**Product**
A modular quadcopter drone that lifts professional cameras and laser scanners.

**Who needs it and why**
Survey and inspection crews carry one aircraft for several sensors, often in a car and then on foot. We sell through dealers, who also repair it. They must be able to replace a damaged part without realigning the aircraft.

**Flight**
- Payload: 4 kg
- Battery: our 22.2 V, 30 Ah pack, 3.6 kg
- Hover with full payload: at most 1,200 W, and 25 minutes with 15% charge left
- Hover without payload: 45 minutes on the same terms
- Total thrust: twice the full take-off weight

**Size and mass**
- At most 5 kg without battery and payload
- At most 2.2 m across the turning rotors
- Nothing longer than 600 mm when packed
- Room for a payload 350 mm high above the ground

**Interfaces**
- Payloads have four M4 screws on 50 x 56 mm

**Handling and safety**
- One person readies it, and changes battery and payload, without tools
- Whatever comes apart for transport can't be put together wrongly
- No joint made by hand lets go under a 50 N pull or a 2 N·m twist
- Rotors can't start while people handle the aircraft. One loose contact in that safeguard must not stop them in flight
- It survives a landing at 1 m/s with full payload

**Environment**
- IP54, -15 to +40 °C

**Volume and cost**
- 120 a year
- Dealer price about €12,000 without battery and payload
- At most €80,000 for all tooling

---

**What has to be lifted and landed**

I budget 4.06 kg for the aircraft, so it takes off at 4.06 + 3.6 + 4 = 11.66 kg, or 114 N. Each rotor holds 28.6 N in hover, and 57 N at twice the weight.

In a landing each leg stops 2.9 kg. I estimate a leg's stiffness at 1.3 N/mm, most of it flex in the rod. With the rotors still carrying the weight, the foot's force is 1 m/s x √(1,300 N/m x 2.9 kg) = 61 N, say 62 N.

**Rotors as large as the limits sensibly allow**

Hover power falls as the discs grow. With 760 mm discs the ideal power is 145 W a rotor, 580 W in all. At 48% from battery to air that is about 1,200 W. The pack holds 666 Wh, so 85% of it lasts 28 minutes. Without payload, power falls with mass to the power 1.5, to about 640 W and 53 minutes.

Discs of 610 mm would need about 1,500 W and give 23 minutes, so they fail. Discs of 864 mm would bring the span to 2.16 m and the packed arm to 594 mm, with little in hand. I take folding 30 inch blades. Neighbouring discs clear each other by about 55 mm.

The motor is a bought, sealed 8110 outrunner of 150 rpm/V that drives the hub directly. At a rotor efficiency of 0.7 the shaft takes 207 W, which at an estimated 1,830 rpm is 1.1 N·m against 1.3 rated. At 57 N it needs about 2.15 N·m against a peak of 2.2. That is thin.

**Arms that come off**

A hinged arm would need a flexing cable loop, and a dealer would have to open the hull to replace it. A split clamp would squeeze a tube with a 1 mm wall and would not set the rotor's angle. I use a plug and socket, with the electrical connector inside.

A 7075 plug slides 51 mm into a 6061 socket, which is bonded 51 mm deep in the hull. Peak thrust acts 417 mm outside the socket's mouth: 57 N x 0.417 m = 24 N·m, or roughly 500 N at each end of the fit. Both parts are turned and hard anodised. A key pin sets the arm's roll. A code pin stops an arm of the wrong rotation 2 mm before its contacts touch.

An acetal collar with an M40 x 1.5 thread draws the plug home. At -15 °C it shrinks about 0.12 mm more than the socket, and the thread has 0.25 mm of play. A sprung catch drops into 24 ratchet teeth on the collar, so vibration can't unscrew it.

**Keeping the arms out of tune with the rotors**

Strength doesn't size the tube. At 30 x 28 mm it carries 57 N x 0.400 m / 639 mm³ = 36 MPa. Stiffness does: loaded hover turns at about 30.5 Hz. A high-modulus tube of 170 GPa gives way 0.013 mm/N. With hull and coupling I estimate up to 0.040 mm/N, which with 0.54 kg at the tip puts the lowest mode at 34 Hz. A tube of 100 GPa would add 0.009 mm/N and land at 31 Hz, on the hover speed.

The rest of the stiffness must come from the body. An aluminium lid 1 mm thick and a bonded belly plate of 0.6 mm are the chords between the arms. At a horn's root the moment is 57 N x 0.48 m = 27 N·m, about 410 N in each chord over 67 mm of height. Two cheeks, 5 mm thick, lead it there from each socket.

**Legs clear of the payload**

Straight legs under the corners would stand only 157 mm apart, and with the centre of mass at the belly the aircraft would tip at 10°. I splay them by 40.5°, which puts the feet on a square of about 688 mm. The belly stands 455 mm up and the payload's face 436 mm.

Rods 60 mm shorter would be stiffer, at 1.9 N/mm, but would put the face at 391 mm. If the motors are cut as it touches, such legs give 57 mm and leave only 334 of the 350 mm. The longer ones give 74 mm and leave 362 mm.

The rod is a 10 x 8 mm carbon tube. At 62 N it sees 62 x 337 / 58 mm³ = 360 MPa. It is bonded into a turned 7075 ferrule, which a yellow latch holds in the socket.

There are 480 leg sockets a year, and they are the most heavily loaded plastic. I estimate 51 MPa of tension at touchdown. Sintered PA12 holds about 48 MPa and damp PA6-GF30 about 110, so the socket earns an injection mould.

**One slide for battery and payload**

Thumb screws are slow and can be dropped. I use a grooved guide on each side, above and below the body. An adapter plate slides in, and its keel pushes a sprung tooth aside that then closes behind it. A 12° wedge on the tooth takes up the play, and leaf springs press the plate against the groove's roof. The same guides and slider serve both places, so with plates all alike a payload would also fit on the battery's deck. Each plate therefore has a finger on its leading edge, the payload's on one side and the battery's on the other. A pin in one guide of each pair stops the wrong plate's finger about 7 mm short, where the tooth can't close. A plate turned end for end still gets past, as its finger then trails. The keel's tail pushes the tooth aside too, and the tooth closes on the keel's point, which hardly holds. The upper deck stands on two milled rails of MIL-STD-1913 section.

**Where the tooling money goes**

Only pods, leg sockets, domes and rubber feet get moulds, since each drone has four of them and they need other materials than sintered PA12. One hull a drone doesn't justify a large tool with openings on every side, so the hull is sintered in PA12, like most of the small brackets. At about 245 mm square it is too wide for our powder bed. I split it across the middle, through no horn, and bond the halves on a 7 mm lap. Lid, belly plate, rails and outriggers bridge the seam.

**Current, compass and safeguard**

Four motors at 35 A draw 140 A, through an inlet of 180 A burst, two 8 AWG leads and 180 A terminals. Each arm has a 50 A speed controller under a finned motor seat. The arms' wires run inside the tubes, apart from the motor leads' short way into the pod.

The battery leads disturb a compass. For 55 A in two long leads 18 mm apart the field is about 31 µT at 80 mm and 6 µT at 178 mm. The satellite receivers therefore sit in outriggers, 178 mm from the middle.

A pull-out arming key holds two contacts open, so nothing can be armed while it is in. Once the aircraft is armed, a latch on the interface board holds both lines, and one open contact or wire of the key no longer stops the motors. With the latch alone, the rotors could still start after the key is put back. So the flight controller disarms, which drops the latch, when both contacts are open and all rotors have been at or below idle speed for a second. In flight they turn faster.

**Assembly and service**

Bond the hull halves, then the arm sockets and belly plate. Screw on the lower guides. Fit the power board through the hatch, then the side modules, then the interface board and flight controller. Close the lid and add rails, deck, upper guides and handle. Legs and arms are built on the bench and then go in.

Side modules come off with two or four screws each, once their leads are undone inside. The pins that clock plug, tube and pod let a replacement arm go on without adjustment. The arm sockets are bonded in, so a damaged one means a new hull, which has to be supplied with its sockets in place.

**Check against the brief**

- Payload of 4 kg and the given battery: met in the sizing.
- Hover power: about 1,200 W on the budget, right at the limit, but missed as drawn. Both flight times: 28 and 53 minutes by calculation, about 26 and 48 as drawn; to be tested.
- Thrust: missed as drawn; on the budget, to be tested, as peak torque has only about 2% in hand.
- Mass: met on the budget of 4.06 kg. The pieces as drawn add up to about 4.67 kg with transport sleeves and payload adapter. That still meets the limit, but would raise the loads by about 4%, hover power to about 1,280 W and peak torque to 2.24 N·m, both past their limits.
- Span: met, 1.91 m. Packed length: met, 582 mm for a leg and 520 mm for an arm.
- Payload height: met, 436 mm with the legs unloaded and about 414 mm at full mass. In a landing at 1 m/s the legs give about 47 mm, which leaves 389 mm. If the motors are cut as it touches, they give 22 + √(22² + 47²) = 74 mm, which leaves 362 mm, or about 359 mm at the mass as drawn; to be tested.
- Payload screws: met, four M4 threads on 50 x 56 mm.
- Work without tools: met, if each payload and each battery has its own adapter plate. The battery's isn't in the model yet and must be drawn before release.
- Wrong assembly: met for the arms by the code pins, and for the legs, which are all alike; missed for the slides, as the pins in the guides stop the wrong plate only the right way round, and a plate turned end for end goes in and is hardly held. The battery's inlet is drawn symmetrical, so the one we buy must be keyed against reversed poles.
- Pull and twist: about 18 MPa in the leg latch and 13 MPa on the catch's pawl, and 50 N / (5 x 3.4 mm²) = 3 MPa on the slides' tooth; to be tested. Missed for a plate turned end for end, until point 2 below is done.
- Safeguard: met in the circuit and the controller's settings, as the key blocks arming and also disarms when it is put back after landing; to be tested on the finished boards.
- Landing: to be tested. I estimate a margin of about 2 in the leg socket. If the motors are cut as it touches, about 1.4 is left, and the rod sees 74 x 1.3 x 337 / 58 = 560 MPa. Its maker must confirm that strength, or the rod needs a thicker wall.
- IP54 and temperature: to be tested.
- Price and tooling: not costed; the parts list must be priced against €12,000 and the moulds against €80,000 before any are ordered. Four moulded pieces, with sintering for most of the other plastic, serve them.

Some weak spots stay open. The arms' lowest mode is only 12% above loaded hover, bursts of power pass through it, and the estimate leaves out the hull's bonded seam. The leg socket has sections 6 mm thick, where sink is likely; they must be cored out, or cleared with the moulder, before the steel is cut.

Besides these and the open points in the list, three things are still to be done, and the model that follows doesn't have the first two yet; 1 and 2 hold up its release, 3 its first free flight:

1. Fit 864 mm discs (1,280 x 760 / 864 = 1,126 W) and motors of at least 2.8 N·m peak, a tenth above 2.24 x 864 / 760 = 2.55 for the mass they add, but no wider, as the packed arm then has only 6 mm left. Rework the arms' mass, loads and lowest mode, with the hull's seam counted in, and measure hover power, as the added mass eats into its 6% in hand.
2. Put two more fingers on the trailing edge of every plate, one on each side, as long and as far out as the first, so that a plate turned end for end meets the pin in either pair of guides.
3. Run the reworked arms through all rotor speeds on a tether; one that breaks drops the aircraft.

design.py (build123d, millimetres) builds the pieces and their assembly, and ends with product, the parts list, where each made piece names the folder of its shop programs. Its other words: bodies: what moves as one, the first standing still; joins: how the copies of a body hold; joints: a tree, each at 0 in the pose drawn; stops: copies that meet at the end of a range; springs: their two ends; cables: drawn only; order: each copy with the way it comes from, and how far; show: about six seconds of the product at work; bends: pressed aside as the other moves; carries: the load of its use; yearly: how many are made in a year; spec: the ratings, loads, sizes and flows of such a product; drives: what moves each axis; tools: tool points with their payload; balances: it walks, flies, swims or balances. Part 1 of 4:

FILE: design.py
import functools
import math

from build123d import *


# Legs; places along a leg count from where its axis leaves the belly plate
LEG_TILT, LEG_ROOT_R, LEG_MOUTH, LEG_LENGTH = 40.5, 111, 51.5, 540
ROD_D, ROD_BORE, ROD_START, ROD_LENGTH = 10, 8, 28, 555
FERRULE_D, FERRULE_START, FERRULE_LENGTH, FERRULE_NOSE = 12.8, 10, 49, (2, 5)  # the nose's taper and length
FERRULE_GROOVE, FERRULE_GROOVE_W, FERRULE_GROOVE_D, FERRULE_PLAY, FERRULE_CORE = 11.5, 5, 9.6, 0.2, (7, 3)
FOOT_D, FOOT_TOP_D, FOOT_LENGTH, FOOT_ROUND, FOOT_FLUTES = 25, 20, 31, 8, 4
LEG_SOCKET_D, LEG_FLANGE_T, LEG_FLANGE_W, LEG_FLANGE_R = 19, 2.8, 34, 93
LEG_ROUND, LEG_BLEND = 1.25, 3  # the socket's inside corners; those where gusset and strut stand on the flange
LEG_SCREW_R, LEG_SCREW_Y, STRUT_R, STRUT_T, STRUT_W = (99, 135), 13, 150, 6, 15
STRUT_FOOT, STRUT_POCKET, STRUT_POCKET_Z = (30.5, 35), (22.5, 10.5, 4), -6  # the pocket's height, width and depth; its top
STRUT_GATE = 1.5  # the chamfer on its head
GUSSET_BACK, GUSSET_LEAN, GUSSET_FLARE, GUSSET_END = 5.8, 8, 13, 30  # from the leg's axis; the angles of its face and of its edge; where it runs out
LEG_EARS, LEG_WAIST = ((95.5, 106), (131.5, 137)), ((113, 10.5), (131, 7.5))  # the flange's outline
LEG_CORE_WALL, LEG_CORE_END, LEG_WINDOW = 1.5, 1.5, (13, 11, 141)  # the root pocket's wall and inner end; the window's length, width and outer end
LATCH_PLAY, CRANK_WINDOW, NOSE_WINDOW = 0.3, (0.5, 11.5, 3), (7.3, 1.5)  # the crank's floor, end and radius; the nose's length and radius
LATCH_W, LATCH_ARM, LATCH_PIVOT, LATCH_PIN, LATCH_SPRING_R, LATCH_SWING = 7, 4.5, (4, 6.3), (2, 16), 99, 9
LATCH_HOOK, LATCH_HEEL_R, LATCH_EDGE = 8, 94.5, 0.8  # the nose's undercut in degrees; where the heel meets the flange
LATCH_TAB, LATCH_TAB_R, LATCH_TAB_Z, LATCH_TAB_GRIPS = (15, 12, 4.5), 89, -9.5, (3, 2.6, 0.6)  # the thumb tab's size, tip and top; its grooves' count, pitch and radius

# Hull; heights count from its underside
BELLY_T, BELLY_EDGE, BELLY, BELLY_TONGUE = 0.6, 0.25, (168, 204), ((80, 26), (144, 18))  # a tongue's distance from the middle and half width, at each end
HULL_Z = ((LEG_MOUTH + LEG_LENGTH - FOOT_ROUND) * math.cos(math.radians(LEG_TILT))
          + (FOOT_D / 2 - FOOT_ROUND) * math.sin(math.radians(LEG_TILT)) + FOOT_ROUND + BELLY_T)
HULL_X, HULL_Y, HULL_H, HULL_BLEND, HULL_EDGE, WALL = 87, 106, 67, 10, 1.5, 2
HORN_END, HORN_HALF, HORN_TAPER = 145, 26.7, 3
FACET_STARTS, UPPER_FACET, LOWER_FACET = (126.5, 99), (12, 22), (7, 10)  # on the short and the long flank; width and height at the horn's end
HATCH, HATCH_CORNER, SKIN, FLOOR_T, FLOOR_RIB_H, GUIDE_RIB_H, POWDER_HOLE = (132, 100), 14, 1.6, 1, 8, 11, 5
LAP_L, LAP_T, LAP_GAP, LAP_CORNER, LAP_LEAD, HATCH_FRAME = 7, 1.4, 0.15, 4, 0.4, 7
CHEEK_Y, CHEEK_T, SHELF_T, BULKHEAD_T = 13, 5, 3, 3
CHEEK_FOOT, CHEEK_REACH = (86, 16), (81, 59, 48)  # where each starts, and the heights at its corners
HUMP_BASE, HUMP_TOP, HUMP_H = (60, 32, 88), (42, 8, 78), 6.5  # width, length, middle
LID_T, LID_EDGE, LID_EAR_SCREW = 1, 0.3, (38, 92)
LID_CORNER_SCREWS = ((49, 71), (70, 50), (78, 42))
LID_QUARTER = ((86, 42), (52, 76), (56, 101), (31.5, 101), (31.5, 70.5))
GASKET_T, GASKET_GAP = 2.4, 1.6  # self-adhesive closed-cell EPDM foam, squeezed by a third
CORNERS = (-135, -45, 45, 135)
CORNER_NAMES = ("front left", "front right", "rear right", "rear left")
HANDS = (1, -1, 1, -1)  # 1 where the corner's rotor turns anticlockwise

# Side interfaces
SLOT_W, SLOT_H, SLOT_T, SLOT_SCREWS, SLOT_UPPER, SLOT_LOWER = 82, 26, 2.5, (75, 19), 49.5, 22
WINDOW, SLOT_GASKET, PORT_GASKET_D, SPIGOT_L, SPIGOT_PLAY, VENT_GUARD = (62, 16), (69, 23), 18, 4, 0.3, (66, 22)
INLET, INLET_OUT, INLET_PITCH, INLET_FIELD = (36, 18), 15, 18, (67, 24, 1)
ROUND_PORT_X, ROUND_PORT_Z, ROUND_PORT_SCREWS, ROUND_PORT_D = 53, 35.5, 30, 12
KEY_TIP, RING_D, RING_WIRE, RIBBON = 38, 29, 1.6, (21, 132, 1.5)
HEAD_W, HEAD_H, HEAD_DROP, HEAD_BACK, HEAD_FRONT, BEZEL_T = 104, 33, 37.5, 2, 31, 3
NECK_W, NECK_OUT, LAMP_X, LAMP_D, LENS_D, BEZEL_SCREW_X, CASE_WALL = 58, 18, 34.5, 18, 16, 17.5, 2
BEZEL_RIM, BEZEL_RECESS = 3, 0.6
BEZEL_LIP, BEZEL_LEDGE = 3, 4.6
RADIO, RADIO_FINS, RADIO_FIN, RADIO_FIN_PITCH = (58, 14, 40), 9, (1.5, 16), 7.5  # a fin's thickness and height
RADIO_SCREWS = [(i * 2.5 * RADIO_FIN_PITCH, 0) for i in (-1, 1)]
BOOM_W, BOOM_FLOOR, TRAY_TOP, BOX_X, BOX_SIZE, BOX_FLOOR = 22, -6.5, 3.5, 91, (38, 63), -12.5
POST_Y, POST_D, POST_H, AERIAL_AT, AERIAL_D, AERIAL_L, LUG_W, TRAY_LID_T = -11, 25.5, 57, (48, 28), 13, 130, 22, 1.5
TRAY_WALL, TRAY_RIM, TRAY_BOSS_R, TRAY_WAY_H, KEEL_W = 3, 1.2, 3, 4, 6
LUG_FLOOR, LUG_WELL_D, AERIAL_STUD, POST_STUD, COAX_BEND = -10.5, 15, 7, 6, 4.5
TRAY_SCREWS = [(BOX_X + i * 15, j * 27.5) for i in (-1, 1) for j in (-1, 1)] + [(14, -7), (AERIAL_AT[0] + 7, 15)]

# Arms; places along an arm count from the hull's upright axis
ARM_H, DIHEDRAL, MOTOR_AT = 27.5, 4, 581
TUBE_D, TUBE_BORE, TUBE_START, TUBE_END, GLUE_GAP = 30, 28, 132, 530.5, 0.1
SOCKET_START, SOCKET_END, SOCKET_D, SOCKET_BORE, SOCKET_FLOOR = 108, 164, 36, 33, 3
SKIRT_START, SKIRT_BORE = 94, 34.4  # the socket's skirt has room to spread the circlip
THREAD_D, THREAD_PITCH, THREAD_PLAY = 40, 1.5, (0.15, 0.1)  # off the socket's thread and added to the collar's
KEY_AT, KEY_DEPTH, KEY_PIN, CODE_PIN, CODE_TURN = 121, 2.5, (4, 16), (3, 22), 165  # the code pin's angle from the key, by hand
KEY_SLOT_W, CODE_SLOT_W, KEY_SLOT_L, KEY_SLOT_DEPTH, TUBE_PIN = 4.1, 3.5, 11, 4.5, (2, 6)
CONNECTOR_D, CONNECTOR_L, CONNECTOR_LIP = 26, 12, (24, 1.5)
RECEPTACLE_D, RECEPTACLE_L, RECEPTACLE_FLOAT, RECEPTACLE_PEG, PEG_D = 25, 11, 0.3, (0, 14.7), 1.8
CIRCLIP_T, CIRCLIP_GROOVE_D, CIRCLIP_GROOVE_W, CIRCLIP_AT = 1.2, 23.9, 1.3, SOCKET_FLOOR + 0.1  # DIN 471 25 x 1.2
PLUG_START, PLUG_END, PLUG_PLAY, PLUG_FLANGE_D, PLUG_FLANGE_T = 113, 181, 0.12, 38, 4  # the hard coats of plug and socket take 0.05 of the play
PLUG_RELIEF, PLUG_RELIEF_DEPTH, PLUG_RELIEF_RAMP = (133, 154), 0.2, 3
ORING_AT, ORING_BORE, ORING_CORD, ORING_GROOVE = 128.5, 30.6, 1.5, 2.15
COLLAR_START, COLLAR_L, COLLAR_D, COLLAR_TIP_D, COLLAR_CONE, COLLAR_BORE = 146, 35, 51, 38, 9, 33.4
COLLAR_RING, COLLAR_GROOVE_W, COLLAR_GROOVE_D, COLLAR_RELIEF, COLLAR_RELIEF_D = 5, 1.6, 48, 4, 40.4
FLUTES, FLUTE_R, FLUTE_DEPTH, CONE_FLUTE_R, CONE_FLUTE_DEPTH = 12, 5.5, 1.2, 5, 0.9
RATCHET_TEETH, RATCHET_DEPTH, RATCHET_RAMP, RATCHET_R = 24, 3.2, 28, 0.8
PAWL_W, PAWL_DEPTH, PAWL_LAND, PAWL_LEAD, PAWL_PLAY, PAWL_ROOT_W = 1.6, 1.8, 2, 30, 0.3, 16
CATCH_PIVOT, CATCH_W, CATCH_T, CATCH_TAIL, CATCH_NOSE, CATCH_TIP, CATCH_TIP_R = (122, 71.5), 20, 7, 27, 28, 11.5, 4
CATCH_PIN, CATCH_SPRING_X, CATCH_SWING, CATCH_LUG, CATCH_GROOVE = (3, 28), -20, 7, (15, 3.7), (2, 0.8)
COLLAR_THREAD = SOCKET_END + PLUG_FLANGE_T - COLLAR_START - COLLAR_RELIEF
SPRING_D, SPRING_WIRE, SPRING_FITTED, SPRING_SEAT, CATCH_POCKET = 4.2, 0.45, 7.5, 5, 3
LATCH_COILS, LATCH_FREE, SLIDER_COILS, SLIDER_FREE = 5, 10, 13, 24

# Motor pods; heights count from the arm's axis
POD_D, POD_BOTTOM, POD_SHOULDER, POD_DECK, POD_WALL = 81, -16.5, -8, -2, 2.5
POD_SLEEVE_D, POD_SLEEVE_START, POD_STEP, POD_STEP_H, POD_PIN_X, POD_PIN = 34.6, -90.5, -48.5, 7, -62, (3, 5)
SEAT_TOP, SEAT_TOP_D, SEAT_D, SEAT_BOSS_D, SEAT_BOSS_H, SEAT_PCD = 4, 54, 67.5, 26, 3, 49
FINS, FIN_SLOT, FIN_ROOT_D, FIN_DEPTH = 48, 1.5, 56, 3.5
SEAT_WELL, SEAT_POCKET, SEAT_POCKET_PCD = (22, 7), (11, 4.5), 31  # diameter and depth
SEAT_RECESS, SEAT_RECESS_PCD, SEAT_RECESSES = (7.5, 4.5), 45, 8  # in the underside
SEAT_SEAL_BORE, SEAT_SEAL_DEPTH, BUSH_D, BUSH_BORE, BUSH_FLANGE = 58, 1.15, 5, 3.2, (9, 1)
DUCT_Y, DUCT, DUCT_Z, DUCT_H, DUCT_ROUND = -35.6, (16, 7), 3.5, 10, 1.2
DUCT_WAY, DUCT_SEAT, LEAD_FLARE, POD_ROUND, POD_RELIEF_D = (11.2, 3.8), (2, 0.8), 3, POD_WALL / 2, POD_D + 2 * POD_WALL  # the duct's seat: its depth and wall
DOME_D, DOME_RIM, DOME_H, DOME_WALL, DOME_PCD, DOME_SEAT = 80, 3.5, 11.5, 1.6, 67, 2.5
BOARD_T, LIGHT_BOARD_D, LIGHT_BOARD_T, DOME_GASKET_T, ESC_D, ESC_Z, ESC_TURN = 1.6, 75, 1, 1.5, 56, -8.4, 22.5
MOTOR_D, MOTOR_TOP, MOTOR_PCD, PROP_PCD, SPIGOT_D = 88, 32, 36, 20, 10
SHAFT_D, BEARING_D, BEARING_W, BEARING_Z = 12, 21, 5, (9, 21)
STATOR_D, STATOR_BORE, STATOR_Z, STATOR_H, TEETH, MAGNETS = 81, 58, 16.5, 10, 36, 42

# Folding propellers
PIVOT_Y, HUB_D, HUB_BOSS_H, HUB_BAR_T, HUB_BAR_W, HUB_POST_Y, HUB_POST_D = 34, 28, 7.5, 3.5, 17, 19, 7
ROOT_R, ROOT_T, WASHER_T, PIVOT_D, PIVOT_PLAY, BOLT_HOLE, HUB_PLATE_T, HUB_PLATE_W = 9, 8, 0.8, 6, 0.05, 4.1, 3, 14
HUB_FACE, HUB_GAP = HUB_BOSS_H + HUB_BAR_T, ROOT_T + 2 * WASHER_T
PIVOT_L, HUB_WELL = HUB_GAP - 0.3, (13, 6)  # the well's diameter and depth
# station, leading edge across and up, chord, pitch angle, thickness
BLADE_ROWS = ((8, 8.5, 0, 17, 0, 7), (16, 9, 0.5, 18, 4, 7), (30, 13, 3, 26, 15, 6.5), (50, 20, 6, 43, 22, 5.5),
              (75, 27, 8, 59, 22, 5), (100, 29, 8, 66, 20.5, 4.8), (140, 28, 7.5, 61, 17, 4.2), (200, 24, 6.5, 51, 13.5, 3.4),
              (260, 20, 5.5, 41, 10.5, 2.6), (310, 16, 5, 32, 8.5, 2), (332, 11, 4.5, 24, 8, 1.6), (346, 1, 3.5, 9, 8, 1))
# station, middle across and up, width, pitch angle, thickness
SLEEVE_ROWS = ((22, -3, -2.5, 78, 21.5, 15), (60, -1.5, -2, 81, 21.5, 15), (100, -2, -1.5, 82, 20.5, 15),
               (145, -1, 0, 76, 17, 14), (200, -1, 1.5, 67, 13.5, 12.5), (260, 0, 2.5, 57, 10.5, 11),
               (310, 0, 3.5, 48, 8.5, 9.5), (334, -1, 3.5, 42, 8, 8.5), (348, -2, 3.5, 31, 8, 7.5), (355, -3, 3.5, 16, 8, 6))
SLEEVE_MOUTH, SLEEVE_BINDING, SLEEVE_CLOTH, SLEEVE_BOW = ((85, 50), (27, 24), (27, 6), (118, -50)), (6, 4.5), 1.5, 0.13

# Battery deck and payload receiver; heights count from the face of their plate
RAIL_X, RAIL_L, RAIL_H, RAIL_NECK_H, RAIL_SCREW_Y, RAIL_BORE = 40, 128, 9, 3, 59, (6.2, 3.5)
RAIL_POCKET, RAIL_POCKET_Y = (13, 4.5), (-34, 46)
RAIL_W, RAIL_NECK, RAIL_TOP, RAIL_SLOT, RAIL_PITCH, RAIL_SLOT_DEPTH = 21.2, 15.7, 15.6, 5.23, 10.01, 3  # MIL-STD-1913
DECK_T, DECK_W, DECK_Y = 2, 144, (-44, 60)
GUIDE_W, GUIDE_Y, GUIDE_SCREW_Y, GUIDE_WINDOW = 11, (-43, 57), (-39, 51), (6, 38)
GUIDE_FOOT_H, GUIDE_ROOF_H, GUIDE_HEAD_H, GUIDE_HEAD_R, GUIDE_NOSE = 6.2, 14, 15.5, 3, -22
GROOVE_Z, GROOVE_H, GROOVE_DEPTH, GROOVE_MOUTH, GROOVE_END, GROOVE_FLARE = 7.9, 3.4, 3.5, -9, 45, (1.5, 30)
LEAF_W, LEAF_T, LEAF_LEG, LEAF_R, LEAF_SLOPE, LEAF_FREE = 8, 0.8, 23.5, 4, 10, 6  # free, it is bent so many degrees further
LEAF_PIN, LEAF_SPAN, LEAF_POCKET = (2, 12), 44, (8.4, 49, 6.1)
SLIDER_Y, SLIDER_W, SLIDER_T, SLIDER_H, SLIDER_TRAVEL, SLIDER_SPRING = -28.5, 12, 3.2, 10, 6.5, 19
SLIDER_TOOTH, SLIDER_RAMP, SLIDER_APRON, SLIDER_END, SLIDER_BAR = (-24, 0), (5.5, 9), 12, 71, (9, 64, 7)
TOOTH_WEDGE, TOOTH_ENTRY, SLIDER_PLAY, SLIDER_WALL = 12, 0.4, (0.05, 0.55), 1.5  # the play toward the grooves' mouth and toward their end
TOOTH_H, SPRING_LUG, SPRING_POCKET, SPRING_PLACE = 7.5, (15, 8), 2.5, (-18.5, 3.6)
ADAPTER, ADAPTER_CORNERS, ADAPTER_WINDOW = (75.6, 75, 3), (2, 0.5), (22, 44)  # the trailing and the leading corners' chamfers
FLANGE_SCREWS, FLANGE_Y, FLANGE_BOSS_D, FLANGE_BOSS_H = (50, 56), 5.5, 9, 7
ADAPTER_KEEL, KEEL_NOSE, KEEL_RAMP, KEEL_END = (10, 4.2), (1, 17), (8, 2.4), 39  # width and depth; its point's width and length; its ramp's length and rise
PLATE_PIN, PLATE_PIN_Y, ADAPTER_FINGER = (2, 18), 47.2, (31.6, 4, 8)  # the pin that codes a pair of guides; the finger's place across, width and length
BATTERY_PAD, BATTERY_PAD_Y = (64, 62, 6), 18
CONTACTS, CONTACTS_OUT, CONTACT_PADS = (36, 10), 1, (31, 5, 4)
CONTACTS_Y = GROOVE_END + CONTACTS[1] / 2

# Handle
ANCHOR_W, ANCHOR_BASE, ANCHOR_TOP, ANCHOR_H, ANCHOR_SCREW_Y, ANCHOR_PIN_Z, ANCHOR_PIN = 12, 58, 24, 14, 22, 9, (3, 12)
STRAP_W, STRAP_T, HOOK_X, HOOK_H, HOOK_WIRE = 25, 2, 80, 35, 3
# from the crown to one end: a straight's length, or an arc's radius and angle
STRAP_HALF = ((93, 30), 3, (52, 58), 62, (3, -183.5), 60)

# Boards
POWER_BOARD, POWER_Z, BOARD_SCREWS, STANDOFF_H, INTERFACE_BOARD = (104, 96), 13.5, (60, 50), 20, (80, 80)
TERMINAL, TERMINAL_Y, TERMINAL_PINS, TERMINAL_PITCH, TERMINAL_PIN, TERMINAL_HOLE = (10, 10, 8), -40.5, 4, 2.54, 1.1, 1.45
LUG, LUG_BARREL, LUG_FORK, LUG_FORK_Y = (11, 26, 2), (6.8, 9), (31, 2), -59.5
LUG_WASHER = (11, 5.3, 1.2)  # DIN 6796 M5
XT60, XT30 = (15.5, 8.1, 7.2, 4.5, 8), (10.2, 5.2, 5, 1.8, 6)  # length, width, pitch, the board's holes, height of a half's body
ARM_OUTLET, PAYLOAD_OUTLET, SUPPLY_Y = (46.5, 32), (-33, -43.8), 43
SIDE_PORTS, END_PORTS, PAYLOAD_PORT, CONTROLLER_PORTS, PORT_INSET, LIGHT_PADS, LIGHT_PITCH = 13, 18, 30, ((0, -27), (3, 27)), 4.5, 9, 4.2
FLIGHT_CONTROLLER, DAMPER = (40, 40, 22), (38, 38, 3)
INTERFACE_Z, PORT_AT, BOARD_CORNER = POWER_Z + BOARD_T + STANDOFF_H, INTERFACE_BOARD[0] / 2 - PORT_INSET, 4
SUPPLY_WAYS = ["GND", "+5VA", "+5VA", "+5VB", "+5VB", "GND", "GND", "HOLD"]
CONTROL_WAYS = ["OFF_A", "OFF_B", "RUN", "PAYLOAD_ON", "CURRENT", "VOLTAGE", "GND"]

CLEAR = {2.2: 2.6, 2.5: 2.9, 3: 3.4, 4: 4.5, 6: 6.4}
COUNTERSINK_D = 6.72  # ISO 10642 M3
PIN_PLAY, PIN_GLUE, DRAFT = 0.35, 0.3, 1.2  # a pin's play in a sintered hole where it is free, and where it is bonded
PIN_PRESS, PIN_HEADS = 0.02, {3: (5.2, 1.8)}  # a dowel's grip in its reamed hole; ISO 8746 heads
INSERT_L, INSERT_HOLE, GUIDE_INSERT_HOLE, INSERT_WALL = {2.5: 4, 3: 5}, {2.5: 6.5, 3: 7}, 10, 2
UP, DOWN = (Align.CENTER, Align.CENTER, Align.MIN), (Align.CENTER, Align.CENTER, Align.MAX)
CUT, SIDES = Mode.SUBTRACT, (1, -1)
FLIP, ALONG_X, ALONG_Y = Rot(180, 0, 0), Rot(0, 90, 0), Rot(-90, 0, 0)


def pattern(x, y):
    """The four corners of a centred rectangle."""
    return [(i * x / 2, j * y / 2) for i, j in ((-1, -1), (1, -1), (1, 1), (-1, 1))]


def bolt_circle(d, count=4, start=45):
    turns = [math.radians(start + k * 360 / count) for k in range(count)]
    return [(d / 2 * math.cos(t), d / 2 * math.sin(t)) for t in turns]


# Places in the hull
HORNS = [Rot(0, 0, a) for a in CORNERS]
ARM_AXES = [horn * Pos(0, 0, ARM_H) * Rot(0, -DIHEDRAL, 0) for horn in HORNS]
LEG_AXIS = Pos(LEG_ROOT_R, 0, 0) * Rot(0, 180 - LEG_TILT, 0)
FRONT, RIGHT, REAR, LEFT = (Rot(0, 0, 90 * k) * Pos(0, -(HULL_X if k % 2 else HULL_Y), 0) * Rot(90, 0, 0) for k in range(4))
SLOTS = [face * Pos(0, z) for face, z in ((FRONT, SLOT_UPPER), (FRONT, SLOT_LOWER), (REAR, SLOT_UPPER), (REAR, SLOT_LOWER),
                                          (RIGHT, SLOT_UPPER), (LEFT, SLOT_UPPER))]
ROUND_PORTS = [FRONT * Pos(i * ROUND_PORT_X, ROUND_PORT_Z) for i in (-1, 1)]
LID_SEATS = [Pos(x, y, HULL_H) for u, v in (LID_EAR_SCREW, *LID_CORNER_SCREWS) for x, y in pattern(2 * u, 2 * v)]
RAIL_SEATS = [Pos(x, y, HULL_H) for x, y in pattern(2 * RAIL_X, 2 * RAIL_SCREW_Y)]
ANCHOR_SEATS = [Pos(x, y, HULL_H) for x, y in pattern(2 * HOOK_X, 2 * ANCHOR_SCREW_Y)]
GUIDE_HOLES = [(i * RAIL_X, y) for y in GUIDE_SCREW_Y for i in (-1, 1)]
LEG_HOLES = [(r, j * LEG_SCREW_Y) for r in LEG_SCREW_R for j in (-1, 1)]
GUIDE_SEATS = [FLIP * Pos(*p) for p in GUIDE_HOLES]
LEG_SEATS = [horn * Pos(*p) * FLIP for horn in HORNS for p in LEG_HOLES]
BOARD_SEATS = [Pos(x, y, POWER_Z) for x, y in pattern(*BOARD_SCREWS)]
TOP_SEATS = LID_SEATS + RAIL_SEATS + ANCHOR_SEATS
UNDER_SEATS = GUIDE_SEATS + LEG_SEATS
MODULE_SEATS = ([slot * Pos(*p) for slot in SLOTS for p in pattern(*SLOT_SCREWS)]
                + [port * Pos(0, j * ROUND_PORT_SCREWS / 2) for port in ROUND_PORTS for j in (-1, 1)])


def taper(length, degrees=DRAFT):
    return length * math.tan(math.radians(degrees))


def outline(points, plane=Plane.XY, radius=0):
    """A sketch through the points, with rounded corners if a radius is given."""
    with BuildSketch(plane) as sketch:
        Polygon(*points, align=None)
        if radius:
            fillet(sketch.vertices(), radius)
    return sketch.sketch


def half_section(points):
    """The (radius, height) outline of a round piece."""
    return outline(points, Plane.XZ)


def tube_section(outside, inside):
    return half_section(outside + inside[::-1])


def rounded(size, radius, plane=Plane.XY, inner=None):
    """A rectangle with round corners, or the frame between two of them."""
    with BuildSketch(plane) as sketch:
        RectangleRounded(*size, radius)
        if inner:
            RectangleRounded(*inner, max(radius - (size[0] - inner[0]) / 2, 1), mode=CUT)
    return sketch.sketch


def all_round(quarter):
    """A doubly symmetric outline from the points of its first quarter."""
    half = [*quarter, *((-x, y) for x, y in reversed(quarter))]
    return half + [(-x, -y) for x, y in half]


def octagon(size, corner, grow=0):
    x, y, c = size[0] / 2 + grow, size[1] / 2 + grow, corner + grow * (2 - math.sqrt(2))
    return all_round([(x, y - c), (x - c, y)])


def holes(places, d, depth=200):
    """Drills along Z through the piece that is being built."""
    with Locations(*places):
        Cylinder(d / 2, depth, mode=CUT)


# ---------------------------------------------------------------- hull

SOCKET_AXIS = Pos(0, 0, ARM_H) * Rot(0, 90 - DIHEDRAL, 0)
CATCH_AXIS = Pos(CATCH_PIVOT[0], 0, CATCH_PIVOT[1]) * Rot(90, 0, 0)
CATCH_SPRING = Pos(CATCH_PIVOT[0] + CATCH_SPRING_X, 0, CATCH_PIVOT[1] - CATCH_T / 2 + CATCH_POCKET - SPRING_FITTED)
CATCH_STOP_Z = CATCH_PIVOT[1] - CATCH_TAIL * math.sin(math.radians(CATCH_SWING)) - CATCH_T / 2 * math.cos(math.radians(CATCH_SWING))


def radial(turn, r=0, z=0):
    """A place on a round piece of an arm, turned from the arm's top; its Z points away from the axis."""
    return Pos(0, 0, z) * Rot(0, 0, turn) * Rot(0, -90, 0) * Pos(0, 0, r)


def key_seat(turn):
    """Where a key or code pin ends in the socket's bore."""
    return SOCKET_AXIS * radial(turn, SOCKET_BORE / 2 - KEY_DEPTH, KEY_AT)


def horn_half(r):
    return HORN_HALF + taper(HORN_END - r, HORN_TAPER)


def horn_trim(hand, inset):
    """What a horn loses: its end, square to the arm, and four facets that run out at the blends."""
    with BuildPart(mode=Mode.PRIVATE) as trim:
        with Locations(SOCKET_AXIS * Pos(0, 0, HORN_END - 3 * inset)):
            Box(2 * HULL_H, HULL_H, 20, align=UP)
        for side, start in zip((hand, -hand), FACET_STARTS):
            for (width, height), z, up in ((UPPER_FACET, HULL_H - inset, 1), (LOWER_FACET, inset, -1)):
                y = horn_half(start) - inset
                corners = [(y - width, z + up * height), (y + 2 * width, z + up * height), (y + 2 * width, z - 2 * up * height)]
                run = Vector(HORN_END - start, side * (HORN_HALF - width - horn_half(start)))
                extrude(outline([(side * u, v) for u, v in corners], Plane.YZ.offset(start)), 1.2 * run.length, dir=run)
    return trim.part


def hull_body(inset):
    """The hull as a solid, or the room inside it: a box that blends into four faceted horns."""
    flank = [(r, horn_half(r) - inset) for r in (HULL_X - 10, HORN_END + 5)]
    with BuildPart(mode=Mode.PRIVATE) as body:
        with BuildSketch(Plane.XY.offset(inset)) as plan:
            Rectangle(2 * (HULL_X - inset), 2 * (HULL_Y - inset))
            with Locations(*HORNS):
                Polygon(*((r, -y) for r, y in flank), *flank[::-1], align=None)
            fillet([v for v in plan.vertices() if math.hypot(v.X, v.Y) < HORN_END], HULL_BLEND + inset)
        extrude(amount=HULL_H - 2 * inset)
        chamfer(body.edges().filter_by(Plane.XY), HULL_EDGE - inset / 2)
        add([horn * horn_trim(hand, inset) for horn, hand in zip(HORNS, HANDS)], mode=CUT)
    return body.part


def horn_fittings(hand):
    """The tube that takes an arm socket, and the bosses of catch and pins.

    Two cheeks from floor to roof lead the arm's bending moment to the belly plate and to the lid's corner screws; a shelf and a bulkhead hold it sideways.
    The arms' first bending modes lie at 34 to 37 Hz, above the rotors' 25 to 31 Hz in hover."""
    pivot_r, (foot, knee), (reach, tip, root) = CATCH_PIVOT[0], CHEEK_FOOT, CHEEK_REACH
    cheek = [(foot, 0), (HORN_END + WALL, 0), (HORN_END + WALL, HULL_H), (reach, HULL_H), (reach, tip), (SKIRT_START, root), (SKIRT_START, knee)]
    with BuildPart(mode=Mode.PRIVATE) as fittings:
        for side in SIDES:
            extrude(outline(cheek, Plane.XZ.offset(side * CHEEK_Y)), CHEEK_T, dir=(0, -side, 0))
        with Locations((SKIRT_START + 2 + BULKHEAD_T / 2, 0, 0)):
            Box(BULKHEAD_T, 2 * CHEEK_Y + CHEEK_T, ARM_H, align=UP)
            holes([Pos(0, 0, WALL + POWDER_HOLE) * ALONG_X], POWDER_HOLE, 2 * BULKHEAD_T)
        with Locations(SOCKET_AXIS * Pos(0, 0, HORN_END)):
            Cylinder(SOCKET_D / 2 + WALL, HORN_END - SKIRT_START, align=DOWN)
            Box(SHELF_T, 100, HORN_END - SOCKET_START, align=DOWN)
        for (d, pin_l), turn in ((KEY_PIN, 0), (CODE_PIN, hand * CODE_TURN)):
            with Locations(key_seat(turn)):
                Cylinder((d + PIN_GLUE) / 2 + WALL, pin_l + 2 * WALL, align=UP)
        with Locations((pivot_r + CATCH_SPRING_X, 0, CATCH_SPRING.position.Z - WALL)):
            Cylinder(SPRING_SEAT / 2 + WALL, SPRING_FITTED, align=UP)
        with Locations((pivot_r - CATCH_TAIL + 9, 0, CATCH_STOP_Z - WALL)):
            Box(24, CATCH_W + 5, 3 * WALL, align=UP)
    return fittings.part


def catch_lugs():
    """The two lugs of the catch's pin, and the pad on which its nose rests."""
    (base, thick), foot = CATCH_LUG, HULL_H - 1 - CATCH_PIVOT[1]
    with BuildPart(mode=Mode.PRIVATE) as lugs:
        for side in SIDES:
            with BuildSketch(Plane(CATCH_AXIS).offset(side * CATCH_PIN[1] / 2)) as lug:
                Polygon((-base / 2, foot), (base / 2, foot), (base / 2 - 2, CATCH_T / 2), (2 - base / 2, CATCH_T / 2), align=None)
                fillet(lug.vertices().group_by(Axis.Y)[-1], 2.5)
            extrude(amount=-side * thick)
        with Locations(CATCH_AXIS * Pos(16, -CATCH_T / 2 - 1)):
            Box(5, 2, CATCH_W - 4)
    return lugs.part


def horn_bores(hand):
    """The socket's seat, the holes of key, code and catch pin, and the catch's pockets."""
    with BuildPart(mode=Mode.PRIVATE) as bores:
        with Locations(SOCKET_AXIS * Pos(0, 0, HORN_END)):
            Cylinder(SOCKET_D / 2 + 1.5 * GLUE_GAP, 2 * (HORN_END - SKIRT_START) + 10)
            Cone(SOCKET_D / 2, SOCKET_D / 2 + 0.7, 0.7, align=DOWN)
        for (d, length), turn in ((KEY_PIN, 0), (CODE_PIN, hand * CODE_TURN)):
            with Locations(key_seat(turn)):
                Cylinder((d + PIN_GLUE) / 2, length + 2 * WALL, align=UP)
        with Locations((CATCH_PIVOT[0] - CATCH_TAIL + 9, 0, CATCH_STOP_Z)):
            Box(20, CATCH_W + 1, CATCH_T, align=UP)
        with Locations(CATCH_SPRING):
            Cylinder(SPRING_SEAT / 2, SPRING_FITTED, align=UP)
        with Locations(CATCH_AXIS):
            Cylinder(CATCH_PIN[0] / 2, CATCH_PIN[1] + 1)
    return bores.part


def hump(side, inset):
    """The hump at one end of the top, or its hollow."""
    with BuildPart(mode=Mode.PRIVATE) as solid:
        loft([rounded((w - inset, l - inset), 2, Plane((0, side * y, z - 1.1 * inset))) for (w, l, y), z in ((HUMP_BASE, HULL_H), (HUMP_TOP, HULL_H + HUMP_H))])
    return solid.part


def slot_backing():
    with BuildPart(mode=Mode.PRIVATE) as backing:
        extrude(rounded((SLOT_GASKET[0] + 2, SLOT_GASKET[1] + 3), 5, Plane.XY.offset(-1)), -2.5)
    return backing.part


def slot_window():
    with BuildPart(mode=Mode.PRIVATE) as window:
        extrude(rounded(WINDOW, 2), -4)
        extrude(rounded([v + 0.8 for v in SLOT_GASKET], 5.4), -GASKET_GAP)
    return window.part


def lug_fork():
    """A rib with a notch for the barrel of each battery lug."""
    barrel = LUG_BARREL[0]
    top = POWER_Z + BOARD_T + TERMINAL[2] + barrel
    with BuildSketch(Plane.XZ.offset(-LUG_FORK_Y)) as sketch:
        with Locations((0, 1)):
            Rectangle(LUG_FORK[0], top - 1, align=(Align.CENTER, Align.MIN))
        with Locations(*((side * INLET_PITCH / 2, top) for side in SIDES)):
            SlotOverall(2 * barrel, barrel + PIN_PLAY, rotation=90, mode=CUT)
    return sketch.sketch


@functools.cache
def hull_shell():
    """Both halves of the hull, as they are once bonded."""
    size, horns = (2 * HULL_X, 2 * HULL_Y), list(zip(HORNS, HANDS))
    with BuildPart(mode=Mode.PRIVATE) as fittings:
        add([horn * horn_fittings(hand) for horn, hand in horns])
        add(hull_body(WALL / 2), mode=Mode.INTERSECT)
    with BuildPart() as hull:
        add([hull_body(0), *(hump(side, 0) for side in SIDES)])
        add([hull_body(SKIN), *(hump(side, SKIN) for side in SIDES)], mode=CUT)

        # The floor, thin where the belly plate backs it, and its ribs; the fork that keeps the battery's lugs from turning
        extrude(outline(octagon([v - 4 * WALL for v in size], 4 * HULL_BLEND), Plane.XY.offset(FLOOR_T)), SKIN, mode=CUT)
        for turn, spacing, height in ((0, 2 * RAIL_X, GUIDE_RIB_H), (90, BOARD_SCREWS[1], FLOOR_RIB_H)):
            with Locations(Pos(0, 0, 1) * Rot(0, 0, turn)), GridLocations(spacing, 0, 2, 1):
                Box(WALL, size[turn == 0] - WALL, height, align=UP)
        extrude(lug_fork(), LUG_FORK[1] / 2, both=True)

        # The hatch with its gasket's rebate, and the payload contacts' window
        extrude(outline(octagon(HATCH, HATCH_CORNER, HATCH_FRAME), Plane.XY.offset(HULL_H - 5)), 4)
        extrude(outline(octagon(HATCH, HATCH_CORNER), Plane.XY.offset(HULL_H)), -6, mode=CUT)
        extrude(outline(octagon(HATCH, HATCH_CORNER, 5.5), Plane.XY.offset(HULL_H)), -GASKET_GAP, mode=CUT)
        extrude(rounded([v + 0.4 for v in CONTACTS], 2.2, Plane((0, -CONTACTS_Y, 0))), WALL, mode=CUT)

        # Side interfaces and arm seats
        with Locations(*SLOTS):
            add(slot_backing())
            add(slot_window(), mode=CUT)
        with Locations(*(port * Pos(0, 0, -1) for port in ROUND_PORTS)):
            Cylinder(PORT_GASKET_D / 2 + 2.5, 2.5, align=DOWN)
        holes(ROUND_PORTS, PORT_GASKET_D + 0.6, 2 * GASKET_GAP)
        add([fittings.part, *(horn * catch_lugs() for horn in HORNS)])
        add([horn * horn_bores(hand) for horn, hand in horns], mode=CUT)

        # Bosses for the inserts
        blind = ((TOP_SEATS + LEG_SEATS, 3, INSERT_HOLE[3]), (GUIDE_SEATS, 3, GUIDE_INSERT_HOLE), (MODULE_SEATS, 2.5, INSERT_HOLE[2.5]))
        for seats, d, depth in blind:
            with Locations(*(seat * Pos(0, 0, -1) for seat in seats)):
                Cylinder((d + 1) / 2 + INSERT_WALL, depth + 0.6, align=DOWN)
        with Locations(*BOARD_SEATS):
            Cylinder(2 + INSERT_WALL, POWER_Z - 1, align=DOWN)
        for seats, d, depth in (*blind, (BOARD_SEATS, 3, INSERT_HOLE[3])):
            with Locations(*seats):
                Cylinder((d + 1) / 2, depth, align=DOWN, mode=CUT)
        holes(ROUND_PORTS, ROUND_PORT_D + 0.5, 33)
    return hull.part


def lap_section(gap, corner):
    """Strips along floor, side walls and roof, a gap away from them, between the guide ribs, the side interfaces and the hatch's frame."""
    wall, floor, roof, depth = HULL_X - SKIN, FLOOR_T, HULL_H - SKIN, LAP_GAP + LAP_T
    rib, top, frame = WALL / 2 + 2 * gap, SLOT_UPPER - SLOT_H / 2 - 2 * gap, HATCH[0] / 2 + HATCH_FRAME + 2 * gap
    knee = LAP_CORNER + taper(LAP_T, 22.5)
    angle = [(RAIL_X + rib, floor + gap), (wall - gap - corner, floor + gap), (wall - gap, floor + gap + corner), (wall - gap, top), (wall - depth, top),
             (wall - depth, floor + LAP_GAP + knee), (wall - LAP_GAP - knee, floor + depth), (RAIL_X + rib, floor + depth)]
    with BuildSketch(Plane.XZ) as sketch:
        Polygon(*angle, align=None)
        with Locations((0, floor + gap)):
            Rectangle(RAIL_X - rib, depth - gap, align=(Align.MIN, Align.MIN))
        with Locations((frame, roof - gap)):
            Rectangle(wall - LAP_T - frame, depth - gap, align=(Align.MIN, Align.MAX))
        mirror(about=Plane.YZ)
    return sketch.sketch


# The hull is too wide for the powder bed in one piece. Its halves meet under lid, belly plate and outriggers, and are bonded with epoxy
def make_hull_front():
    """Its lap reaches into the rear half and sets it in line. Lid, rails, belly plate and outriggers bridge the seam."""
    with BuildPart() as half:
        add(hull_shell())
        split(bisect_by=Plane.XZ, keep=Keep.TOP)
        extrude(lap_section(-LAP_GAP, LAP_LEAD), LAP_L / 2, dir=(0, -1, 0))
        extrude(lap_section(LAP_GAP, LAP_CORNER), LAP_L, dir=(0, 1, 0))
        chamfer(half.edges().group_by(Axis.Y)[-1], LAP_LEAD)
    return half.part


def make_hull_rear():
    with BuildPart() as half:
        add(hull_shell())
        split(bisect_by=Plane.XZ, keep=Keep.BOTTOM)
    return half.part


LID_HOLES = [tuple(seat.position)[:2] for seat in TOP_SEATS]


def make_lid():
    """The top chord between the four arms, as the belly plate is the bottom one."""
    with BuildPart() as lid:
        extrude(outline(all_round(LID_QUARTER), radius=4), LID_T)
        chamfer(lid.edges().group_by(Axis.Z)[-1], LID_EDGE)
        holes(LID_HOLES, CLEAR[3])
    return lid.part


def make_lid_gasket():
    with BuildPart() as gasket:
        extrude(outline(octagon(HATCH, HATCH_CORNER, 4.8), radius=6), GASKET_T)
        extrude(outline(octagon(HATCH, HATCH_CORNER, 0.8), radius=2), GASKET_T, mode=CUT)
    return gasket.part


def make_slot_gasket():
    with BuildPart() as gasket:
        extrude(rounded(SLOT_GASKET, 5, inner=[v + 1 for v in WINDOW]), GASKET_T)
    return gasket.part


def make_port_gasket():
    return ring(PORT_GASKET_D, ROUND_PORT_D + 0.6, GASKET_T)


# ---------------------------------------------------------------- arm coupling

def socket_outline():
    """Outside and inside from the hull's end outward, as (radius, height). The skirt lengthens its seat in the horn."""
    skirt, length, shoulder = (s - SOCKET_START for s in (SKIRT_START, SOCKET_END, HORN_END))
    body, thread, bore, seat = SOCKET_D / 2, THREAD_D / 2, SOCKET_BORE / 2, RECEPTACLE_D / 2 + RECEPTACLE_FLOAT
    return ([(body - 0.3, skirt), (body, skirt + 0.3), (body, shoulder), (thread - 0.5, shoulder), (thread, shoulder + 0.5), (thread, length - 1), (thread - 1, length)],
            [(SKIRT_BORE / 2, skirt), (SKIRT_BORE / 2, 0), (seat, 0), (seat, SOCKET_FLOOR), (bore, SOCKET_FLOOR), (bore, length - 1.5), (bore + 0.6, length)])


SOCKET_HOLES = [(radial(turn, SOCKET_D / 2, KEY_AT - SOCKET_START), pin[0]) for pin, turn in ((KEY_PIN, 0), (CODE_PIN, CODE_TURN), (CODE_PIN, -CODE_TURN))]
PEG_HOLE = PEG_D + 2 * RECEPTACLE_FLOAT


def make_arm_socket():
    """It has the code pin's hole for either hand; the hull has only one of them.

    Key and code pin are plain dowels, pressed into its wall and bedded in epoxy through the hull's bosses up to the skin, so that no water passes them."""
    with BuildPart() as socket:
        revolve(tube_section(*socket_outline()))
        for place, d in SOCKET_HOLES:
            holes([place], d - PIN_PRESS, 8)
        holes([RECEPTACLE_PEG], PEG_HOLE, 2 * SOCKET_FLOOR)
    return socket.part


def plug_outline():
    length, flange, tube = PLUG_END - PLUG_START, SOCKET_END - PLUG_START, TUBE_START - PLUG_START
    body, rim, bore, seat = (SOCKET_BORE - PLUG_PLAY) / 2, PLUG_FLANGE_D / 2, TUBE_D / 2 + GLUE_GAP, CONNECTOR_D / 2
    lip, way, behind = CONNECTOR_LIP[0] / 2, TUBE_BORE / 2, CONNECTOR_L + CONNECTOR_LIP[1]
    return ([(body - 1, 0), (body, 1), (body, flange), (rim, flange), (rim, flange + PLUG_FLANGE_T), (body, flange + PLUG_FLANGE_T),
             (body, length - 0.3), (body - 0.3, length)],
            [(seat + 0.4, 0), (seat, 0.4), (seat, CONNECTOR_L), (lip, CONNECTOR_L), (lip, behind), (way, behind), (way, tube), (bore, tube),
             (bore, length - 0.5), (bore + 0.4, length)])


def plug_relief():
    """The waist between the spigot's two lands, which takes up grit."""
    land, (start, end) = (SOCKET_BORE - PLUG_PLAY) / 2, (s - PLUG_START for s in PLUG_RELIEF)
    return [(land, start), (land - PLUG_RELIEF_DEPTH, start + PLUG_RELIEF_RAMP), (land - PLUG_RELIEF_DEPTH, end - PLUG_RELIEF_RAMP), (land, end)]


def tube_pin_axis(start, r):
    """The pin that clocks the tube stands at the arm's side, where bending doesn't strain the hole."""
    return radial(90, r, SOCKET_END + PLUG_FLANGE_T / 2 - start)

def arm_plug(hand):
    with BuildPart() as plug:
        outside, inside = plug_outline()
        revolve(tube_section(outside[:2] + plug_relief() + outside[2:], inside))
        with Locations((0, 0, ORING_AT - PLUG_START - ORING_GROOVE / 2)):
            add(ring(SOCKET_BORE, ORING_BORE, ORING_GROOVE), mode=CUT)
        for width, turn in ((KEY_SLOT_W, 0), (CODE_SLOT_W, hand * CODE_TURN)):
            with BuildSketch(radial(turn, SOCKET_BORE / 2)):
                SlotOverall(2 * KEY_SLOT_L, width)
            extrude(amount=-KEY_SLOT_DEPTH, mode=CUT)
        holes([tube_pin_axis(PLUG_START, PLUG_FLANGE_D / 2)], TUBE_PIN[0] - PIN_PRESS, 2 * TUBE_PIN[1])
    return plug.part


def make_arm_plug_ccw():
    return arm_plug(1)


def make_arm_plug_cw():
    return arm_plug(-1)


def collar_outline(thread_d=THREAD_D):
    outer, thread, relief, bore = COLLAR_D / 2, thread_d / 2, COLLAR_RELIEF_D / 2, COLLAR_BORE / 2
    shoulder = COLLAR_THREAD + COLLAR_RELIEF
    return ([(outer - 0.4, 0), (outer, 0.4), (outer, COLLAR_L - COLLAR_CONE), (COLLAR_TIP_D / 2, COLLAR_L)],
            [(THREAD_D / 2 + 0.3, 0), (thread, THREAD_D / 2 + 0.3 - thread), (thread, COLLAR_THREAD), (relief, COLLAR_THREAD), (relief, shoulder),
             (bore, shoulder), (bore, COLLAR_L)])


CONE_SLOPE = math.degrees(math.atan((COLLAR_D - COLLAR_TIP_D) / 2 / COLLAR_CONE))
CONE_FLUTE = Pos((COLLAR_D + COLLAR_TIP_D) / 4, 0, COLLAR_L - COLLAR_CONE / 2) * Rot(0, -CONE_SLOPE, 0) * Pos(CONE_FLUTE_R - CONE_FLUTE_DEPTH, 0, 0)


def ratchet_notch():
    """Its square wall meets the pawl when the collar would unscrew; its ramp lifts the pawl when the collar is tightened."""
    root, wall, rise = COLLAR_D / 2 - RATCHET_DEPTH, -PAWL_W / 2 - PAWL_PLAY, 2 * RATCHET_DEPTH
    with BuildSketch() as notch:
        Polygon((root, wall), (root + rise, wall), (root + rise, wall + taper(rise, 90 - RATCHET_RAMP)), align=None)
        fillet(notch.vertices().sort_by(Axis.X)[0], RATCHET_R)
    return notch.sketch


def make_collar():
    notch = ratchet_notch()
    with BuildPart() as collar:
        revolve(tube_section(*collar_outline()))
        with Locations((0, 0, COLLAR_RING)):
            add(ring(COLLAR_D + 1, COLLAR_GROOVE_D, COLLAR_GROOVE_W), mode=CUT)
            with PolarLocations(COLLAR_D / 2 + FLUTE_R - FLUTE_DEPTH, FLUTES):
                Cylinder(FLUTE_R, COLLAR_L, align=UP, mode=CUT)
        with Locations(*(Rot(0, 0, k * 360 / FLUTES) * CONE_FLUTE for k in range(FLUTES))):
            Cylinder(CONE_FLUTE_R, 2 * COLLAR_CONE, mode=CUT)
        with BuildSketch():
            with PolarLocations(0, RATCHET_TEETH):
                add(notch)
        extrude(amount=COLLAR_RING, mode=CUT)
    return collar.part


def catch_profile(plane=Plane.XY):
    """A rocker with a raised thumb tip; its origin is the pivot."""
    low, high = -CATCH_T / 2, CATCH_T / 2
    with BuildSketch(plane) as sketch:
        Polygon((-CATCH_TAIL, low), (CATCH_NOSE, low), (CATCH_NOSE, CATCH_TIP), (CATCH_NOSE - 5, CATCH_TIP),
                (CATCH_NOSE - 13, high), (-CATCH_TAIL, high), align=None)
        fillet(sketch.vertices().group_by(Axis.Y)[1].sort_by(Axis.X)[-1], 12)
        fillet([*sketch.vertices().group_by(Axis.Y)[-1], sketch.vertices().group_by(Axis.X)[0].sort_by(Axis.Y)[-1]], 2)
    return sketch.sketch


def pawl():
    """Drawn in the collar's first notch. The ramp on its outer side lets the collar lift it on the way home."""
    rim, half, root, start, end = COLLAR_D / 2, PAWL_W / 2, PAWL_ROOT_W / 2, PAWL_PLAY, COLLAR_RING + 1
    tip, top = rim - PAWL_DEPTH, rim + CATCH_T
    with BuildPart(mode=Mode.PRIVATE) as tooth:
        extrude(outline([(tip, half), (tip, -half), (rim + 0.5, -half), (rim + 2, -root), (top, -root), (top, root),
                         (tip + taper(root - half, RATCHET_RAMP), root)]), end, dir=(0, 0, 1))
        extrude(outline([(tip, start), (top, start), (top, end), (tip + taper(end - start - PAWL_LAND, PAWL_LEAD), end), (tip, start + PAWL_LAND)], Plane.XZ),
                root, both=True, mode=Mode.INTERSECT)
    return tooth.part


def make_catch():
    """Its pawl stands 1.8 deep in the collar's ratchet, and clears it by 0.9 when the tail is pressed."""
    with BuildPart() as catch:
        extrude(catch_profile(), CATCH_W / 2, both=True)
        extrude(rounded((2 * CATCH_TIP, CATCH_W), CATCH_TIP_R, Plane.YZ), CATCH_NOSE + 1, both=True, mode=Mode.INTERSECT)
        add(CATCH_AXIS.inverse() * SOCKET_AXIS * Pos(0, 0, COLLAR_START) * Rot(0, 0, 180) * pawl())
        for side in SIDES:
            with BuildSketch(Plane.XY.offset(side * CATCH_W / 2)):
                with Locations((-15, 0), (15, 0)):
                    SlotOverall(16, CATCH_GROOVE[0])
            extrude(amount=-side * CATCH_GROOVE[1], mode=CUT)

        # The pockets underneath, the pin's hole and the spring's seat
        with Locations((-9, -CATCH_T / 2), (8.5, -CATCH_T / 2)):
            Box(9, 2 * (CATCH_T - WALL), CATCH_W - 5, mode=CUT)
        holes([(0, 0)], CATCH_PIN[0] + PIN_PLAY)
        holes([Pos(CATCH_SPRING_X, -CATCH_T / 2) * ALONG_Y], SPRING_SEAT, 2 * CATCH_POCKET)
    return catch.part


def connector_contacts():
    """Two power contacts and four shorter signal contacts: place, diameter and the pin's length."""
    return [((3, j * 5), 3.5, 8) for j in (-1, 1)] + [((-5, j * 2.5), 1, 5.5) for j in (-1.5, -0.5, 0.5, 1.5)]


def make_arm_receptacle():
    """It floats between flange and circlip, clocked by its peg; the power pins centre it by the entry cones."""
    face = 1.5
    with BuildPart() as receptacle:
        Cylinder(RECEPTACLE_D / 2, RECEPTACLE_L, align=DOWN)
        Cylinder(SOCKET_BORE / 2 - 0.5, face, align=UP)
        with Locations(RECEPTACLE_PEG):
            Cylinder(PEG_D / 2, SOCKET_FLOOR - 0.5, align=DOWN)
        with Locations((0, 0, -CIRCLIP_AT - CIRCLIP_GROOVE_W)):
            add(ring(RECEPTACLE_D + 1, CIRCLIP_GROOVE_D, CIRCLIP_GROOVE_W), mode=CUT)
        for place, d, length in connector_contacts():
            with Locations((*place, face)):
                Cylinder(d / 2 + 0.02, length + 1, align=DOWN, mode=CUT)
                Cone(d / 2, d / 2 + 0.5, 1, align=DOWN, mode=CUT)
    return receptacle.part


def make_arm_connector():
    """It seats on the plug's lip; its rib lies in the key slot, under the key pin."""
    with BuildPart() as connector:
        Cylinder(CONNECTOR_D / 2 - 0.05, CONNECTOR_L, align=UP)
        with Locations((-CONNECTOR_D / 2, 0)):
            Box(1.4, KEY_SLOT_W - 0.1, KEY_SLOT_L - KEY_SLOT_W / 2, align=UP)
        for place, d, length in connector_contacts():
            with Locations(place):
                Cylinder(d / 2, length, align=DOWN)
            chamfer(connector.edges().filter_by(GeomType.CIRCLE).filter_by(lambda edge: (edge.arc_center - Vector(*place, -length)).length < 0.1), d / 4)
    return connector.part


def make_arm_tube():
    with BuildPart() as tube:
        add(ring(TUBE_D, TUBE_BORE, TUBE_END - TUBE_START))
        holes([Pos(TUBE_D / 2, 0, MOTOR_AT + POD_PIN_X - TUBE_START) * ALONG_X], POD_PIN[0] + GLUE_GAP, 6)
        holes([tube_pin_axis(TUBE_START, TUBE_D / 2)], TUBE_PIN[0] + GLUE_GAP / 2, 6)
    return tube.part


# ---------------------------------------------------------------- motor pod

DOME_Z = POD_BOTTOM - LIGHT_BOARD_T
DOME_SEATS = [Pos(x, y, POD_BOTTOM) * FLIP for x, y in bolt_circle(DOME_PCD)]
ESC_HOLES = bolt_circle(SEAT_PCD, start=ESC_TURN)
ESC_SEATS = [Pos(x, y, ESC_Z + BOARD_T) * FLIP for x, y in ESC_HOLES]
BUSH_SEATS = [Pos(x, y, POD_DECK - POD_WALL) for x, y in bolt_circle(SEAT_PCD)]
POD_PIN_SEAT = Pos(POD_PIN_X, 0, -POD_SLEEVE_D / 2 - taper(POD_PIN_X - POD_SLEEVE_START, DRAFT / 2)) * FLIP


def pod_body(beyond=0):
    """The pod's round part as a solid; its side and its shoulder may run on beyond rim and deck."""
    outer, knee = POD_D / 2, POD_D / 2 - taper(POD_SHOULDER - POD_BOTTOM)
    top = SEAT_D / 2 - beyond * (knee - SEAT_D / 2) / (POD_DECK - POD_SHOULDER)
    with BuildPart(mode=Mode.PRIVATE) as body:
        revolve(half_section([(0, POD_BOTTOM - beyond), (outer + taper(beyond), POD_BOTTOM - beyond), (knee, POD_SHOULDER), (top, POD_DECK + beyond), (0, POD_DECK + beyond)]))
    return body.part


def pod_clearing(grow=0):
    """The room that the motor and its seat take out of the sleeve; grow widens it."""
    r, height, floor = SEAT_D / 2 + 0.3 + POD_ROUND + grow, POD_D / 2, POD_DECK - 1.2 * grow
    x, z = POD_STEP - grow / 2, POD_STEP_H - grow
    with BuildPart(mode=Mode.PRIVATE) as clearing:
        with Locations((0, 0, floor)):
            Cone(r, r + taper(height), height, align=UP)
        fillet(clearing.edges().sort_by(Axis.Z)[0], POD_ROUND + grow)
        extrude(outline([(x, z), (0, z + taper(x) if grow else z), (0, height), (x - taper(height), height)], Plane.XZ), r, both=True)
        if not grow:
            fillet(clearing.edges().filter_by(Axis.Y).sort_by_distance((x, 0, z))[0], POD_ROUND)
    return clearing.part


def lead_way():
    """The motor leads' way through the shoulder, flared inward where they bend. The core forms it, and shuts on the shoulder's slope."""
    (length, width), foot = DUCT_WAY, POD_SHOULDER - 2
    draft = 2 * taper(POD_DECK - foot, DRAFT / 2)
    with BuildPart(mode=Mode.PRIVATE) as way:
        loft([rounded(size, width / 2 - 0.1, Plane((0, y, z))) for size, y, z in (((length + 4 * draft, width + LEAD_FLARE + draft), DUCT_Y + LEAD_FLARE / 2, foot),
                                                                                  (DUCT_WAY, DUCT_Y, POD_DECK + 0.5))])
    return way.part


def pod_room():
    """The speed controller's room, with the windows in the deck for the seat's boss and bushes and the motor's screws."""
    inner = POD_D / 2 - POD_WALL
    with BuildPart(mode=Mode.PRIVATE) as room:
        with BuildSketch(Plane.XZ) as section:
            Polygon((0, POD_BOTTOM), (inner, POD_BOTTOM), (inner - taper(POD_SHOULDER - 1 - POD_BOTTOM), POD_SHOULDER - 1),
                    (SEAT_D / 2 - 1, POD_DECK - POD_WALL), (0, POD_DECK - POD_WALL), align=None)
            fillet([v for v in section.vertices() if v.X > 0 and v.Y > POD_BOTTOM], POD_ROUND)
        revolve()
        with Locations(*((x, y, ESC_Z + BOARD_T) for x, y in ESC_HOLES)):
            Cone(3.5, 3.6, 3, align=UP, mode=CUT)
        with Locations((0, 0, POD_BOTTOM)), PolarLocations(DOME_PCD / 2, 4, 45):
            with BuildSketch(mode=Mode.PRIVATE) as boss:
                Circle(3.3)
                Rectangle(8, 3, align=(Align.MIN, Align.CENTER))
            add(Solid.extrude_taper(boss.sketch.face(), (0, 0, POD_DECK - POD_BOTTOM), -DRAFT), mode=CUT)
            Cone(1.75, 1.75 - taper(11, DRAFT / 2), 11, align=UP)
        with BuildSketch(Plane.XY.offset(POD_DECK)):
            Circle(SEAT_BOSS_D / 2 + 0.15)
            SlotCenterToCenter(MOTOR_PCD, 8.6)
            SlotCenterToCenter(MOTOR_PCD, 8.6, rotation=90)
            with Locations(*bolt_circle(SEAT_PCD)):
                Circle((BUSH_D + GLUE_GAP) / 2)
            with Locations(*ESC_HOLES):
                Circle(1.75)
        extrude(amount=ESC_Z + BOARD_T - POD_DECK)
    return room.part


def pod_bore():
    """The tube's seat, and behind its shoulder the way for the wires."""
    end, seat, way = TUBE_END - MOTOR_AT, TUBE_D / 2 + GLUE_GAP / 2, TUBE_BORE / 2 + 0.2
    mouth, reach = seat + taper(end - POD_SLEEVE_START, DRAFT / 2), -SEAT_TOP_D / 2
    with BuildPart(mode=Mode.PRIVATE) as bore:
        revolve(outline([(end, 0), (end, way), (reach, way - taper(reach - end)), (reach, 0)]), Axis.X)
        add(pod_clearing(POD_WALL), mode=CUT)
        roof = bore.faces().filter_by(lambda face: face.normal_at().Z > 0.99).sort_by(Axis.Z)[-1]
        wall = bore.faces().filter_by(GeomType.CONE).filter_by(lambda face: face.normal_at().X > 0.5)
        fillet([edge for face in (roof, *wall) for edge in face.edges() if edge.center().X > end + POD_WALL and edge.center().Z > POD_DECK], POD_ROUND)
        revolve(outline([(POD_SLEEVE_START, 0), (POD_SLEEVE_START, mouth + 0.5), (POD_SLEEVE_START + 0.5, mouth), (end, seat), (end, 0)]), Axis.X)
    return bore.part


def pod_moulding():
    start, outer = POD_SLEEVE_START, POD_SLEEVE_D / 2
    with BuildPart(mode=Mode.PRIVATE) as pod:
        revolve(outline([(start, 0), (start, outer - 0.5), (start + 0.5, outer), (0, outer + taper(-start, DRAFT / 2)), (0, 0)]), Axis.X)
        add(pod_body(2 * POD_WALL))
        fillet([edge for edge in pod.edges().filter_by(GeomType.BSPLINE) if edge.center().Z < POD_DECK + POD_WALL], POD_ROUND)
        add(pod_clearing(), mode=CUT)
        with Locations((0, 0, POD_BOTTOM)):
            Cylinder(POD_RELIEF_D / 2, 3 * POD_WALL, align=DOWN, mode=CUT)
        add([pod_room(), pod_bore(), lead_way()], mode=CUT)
        with Locations((0, 0, POD_DECK - SEAT_SEAL_DEPTH)):
            add(ring(SEAT_SEAL_BORE + 2 * ORING_GROOVE, SEAT_SEAL_BORE, SEAT_SEAL_DEPTH), mode=CUT)
    return pod.part


def make_pod():
    with BuildPart() as pod:
        add(pod_moulding())
        holes([POD_PIN_SEAT], POD_PIN[0], 2 * POD_PIN[1])
    return pod.part
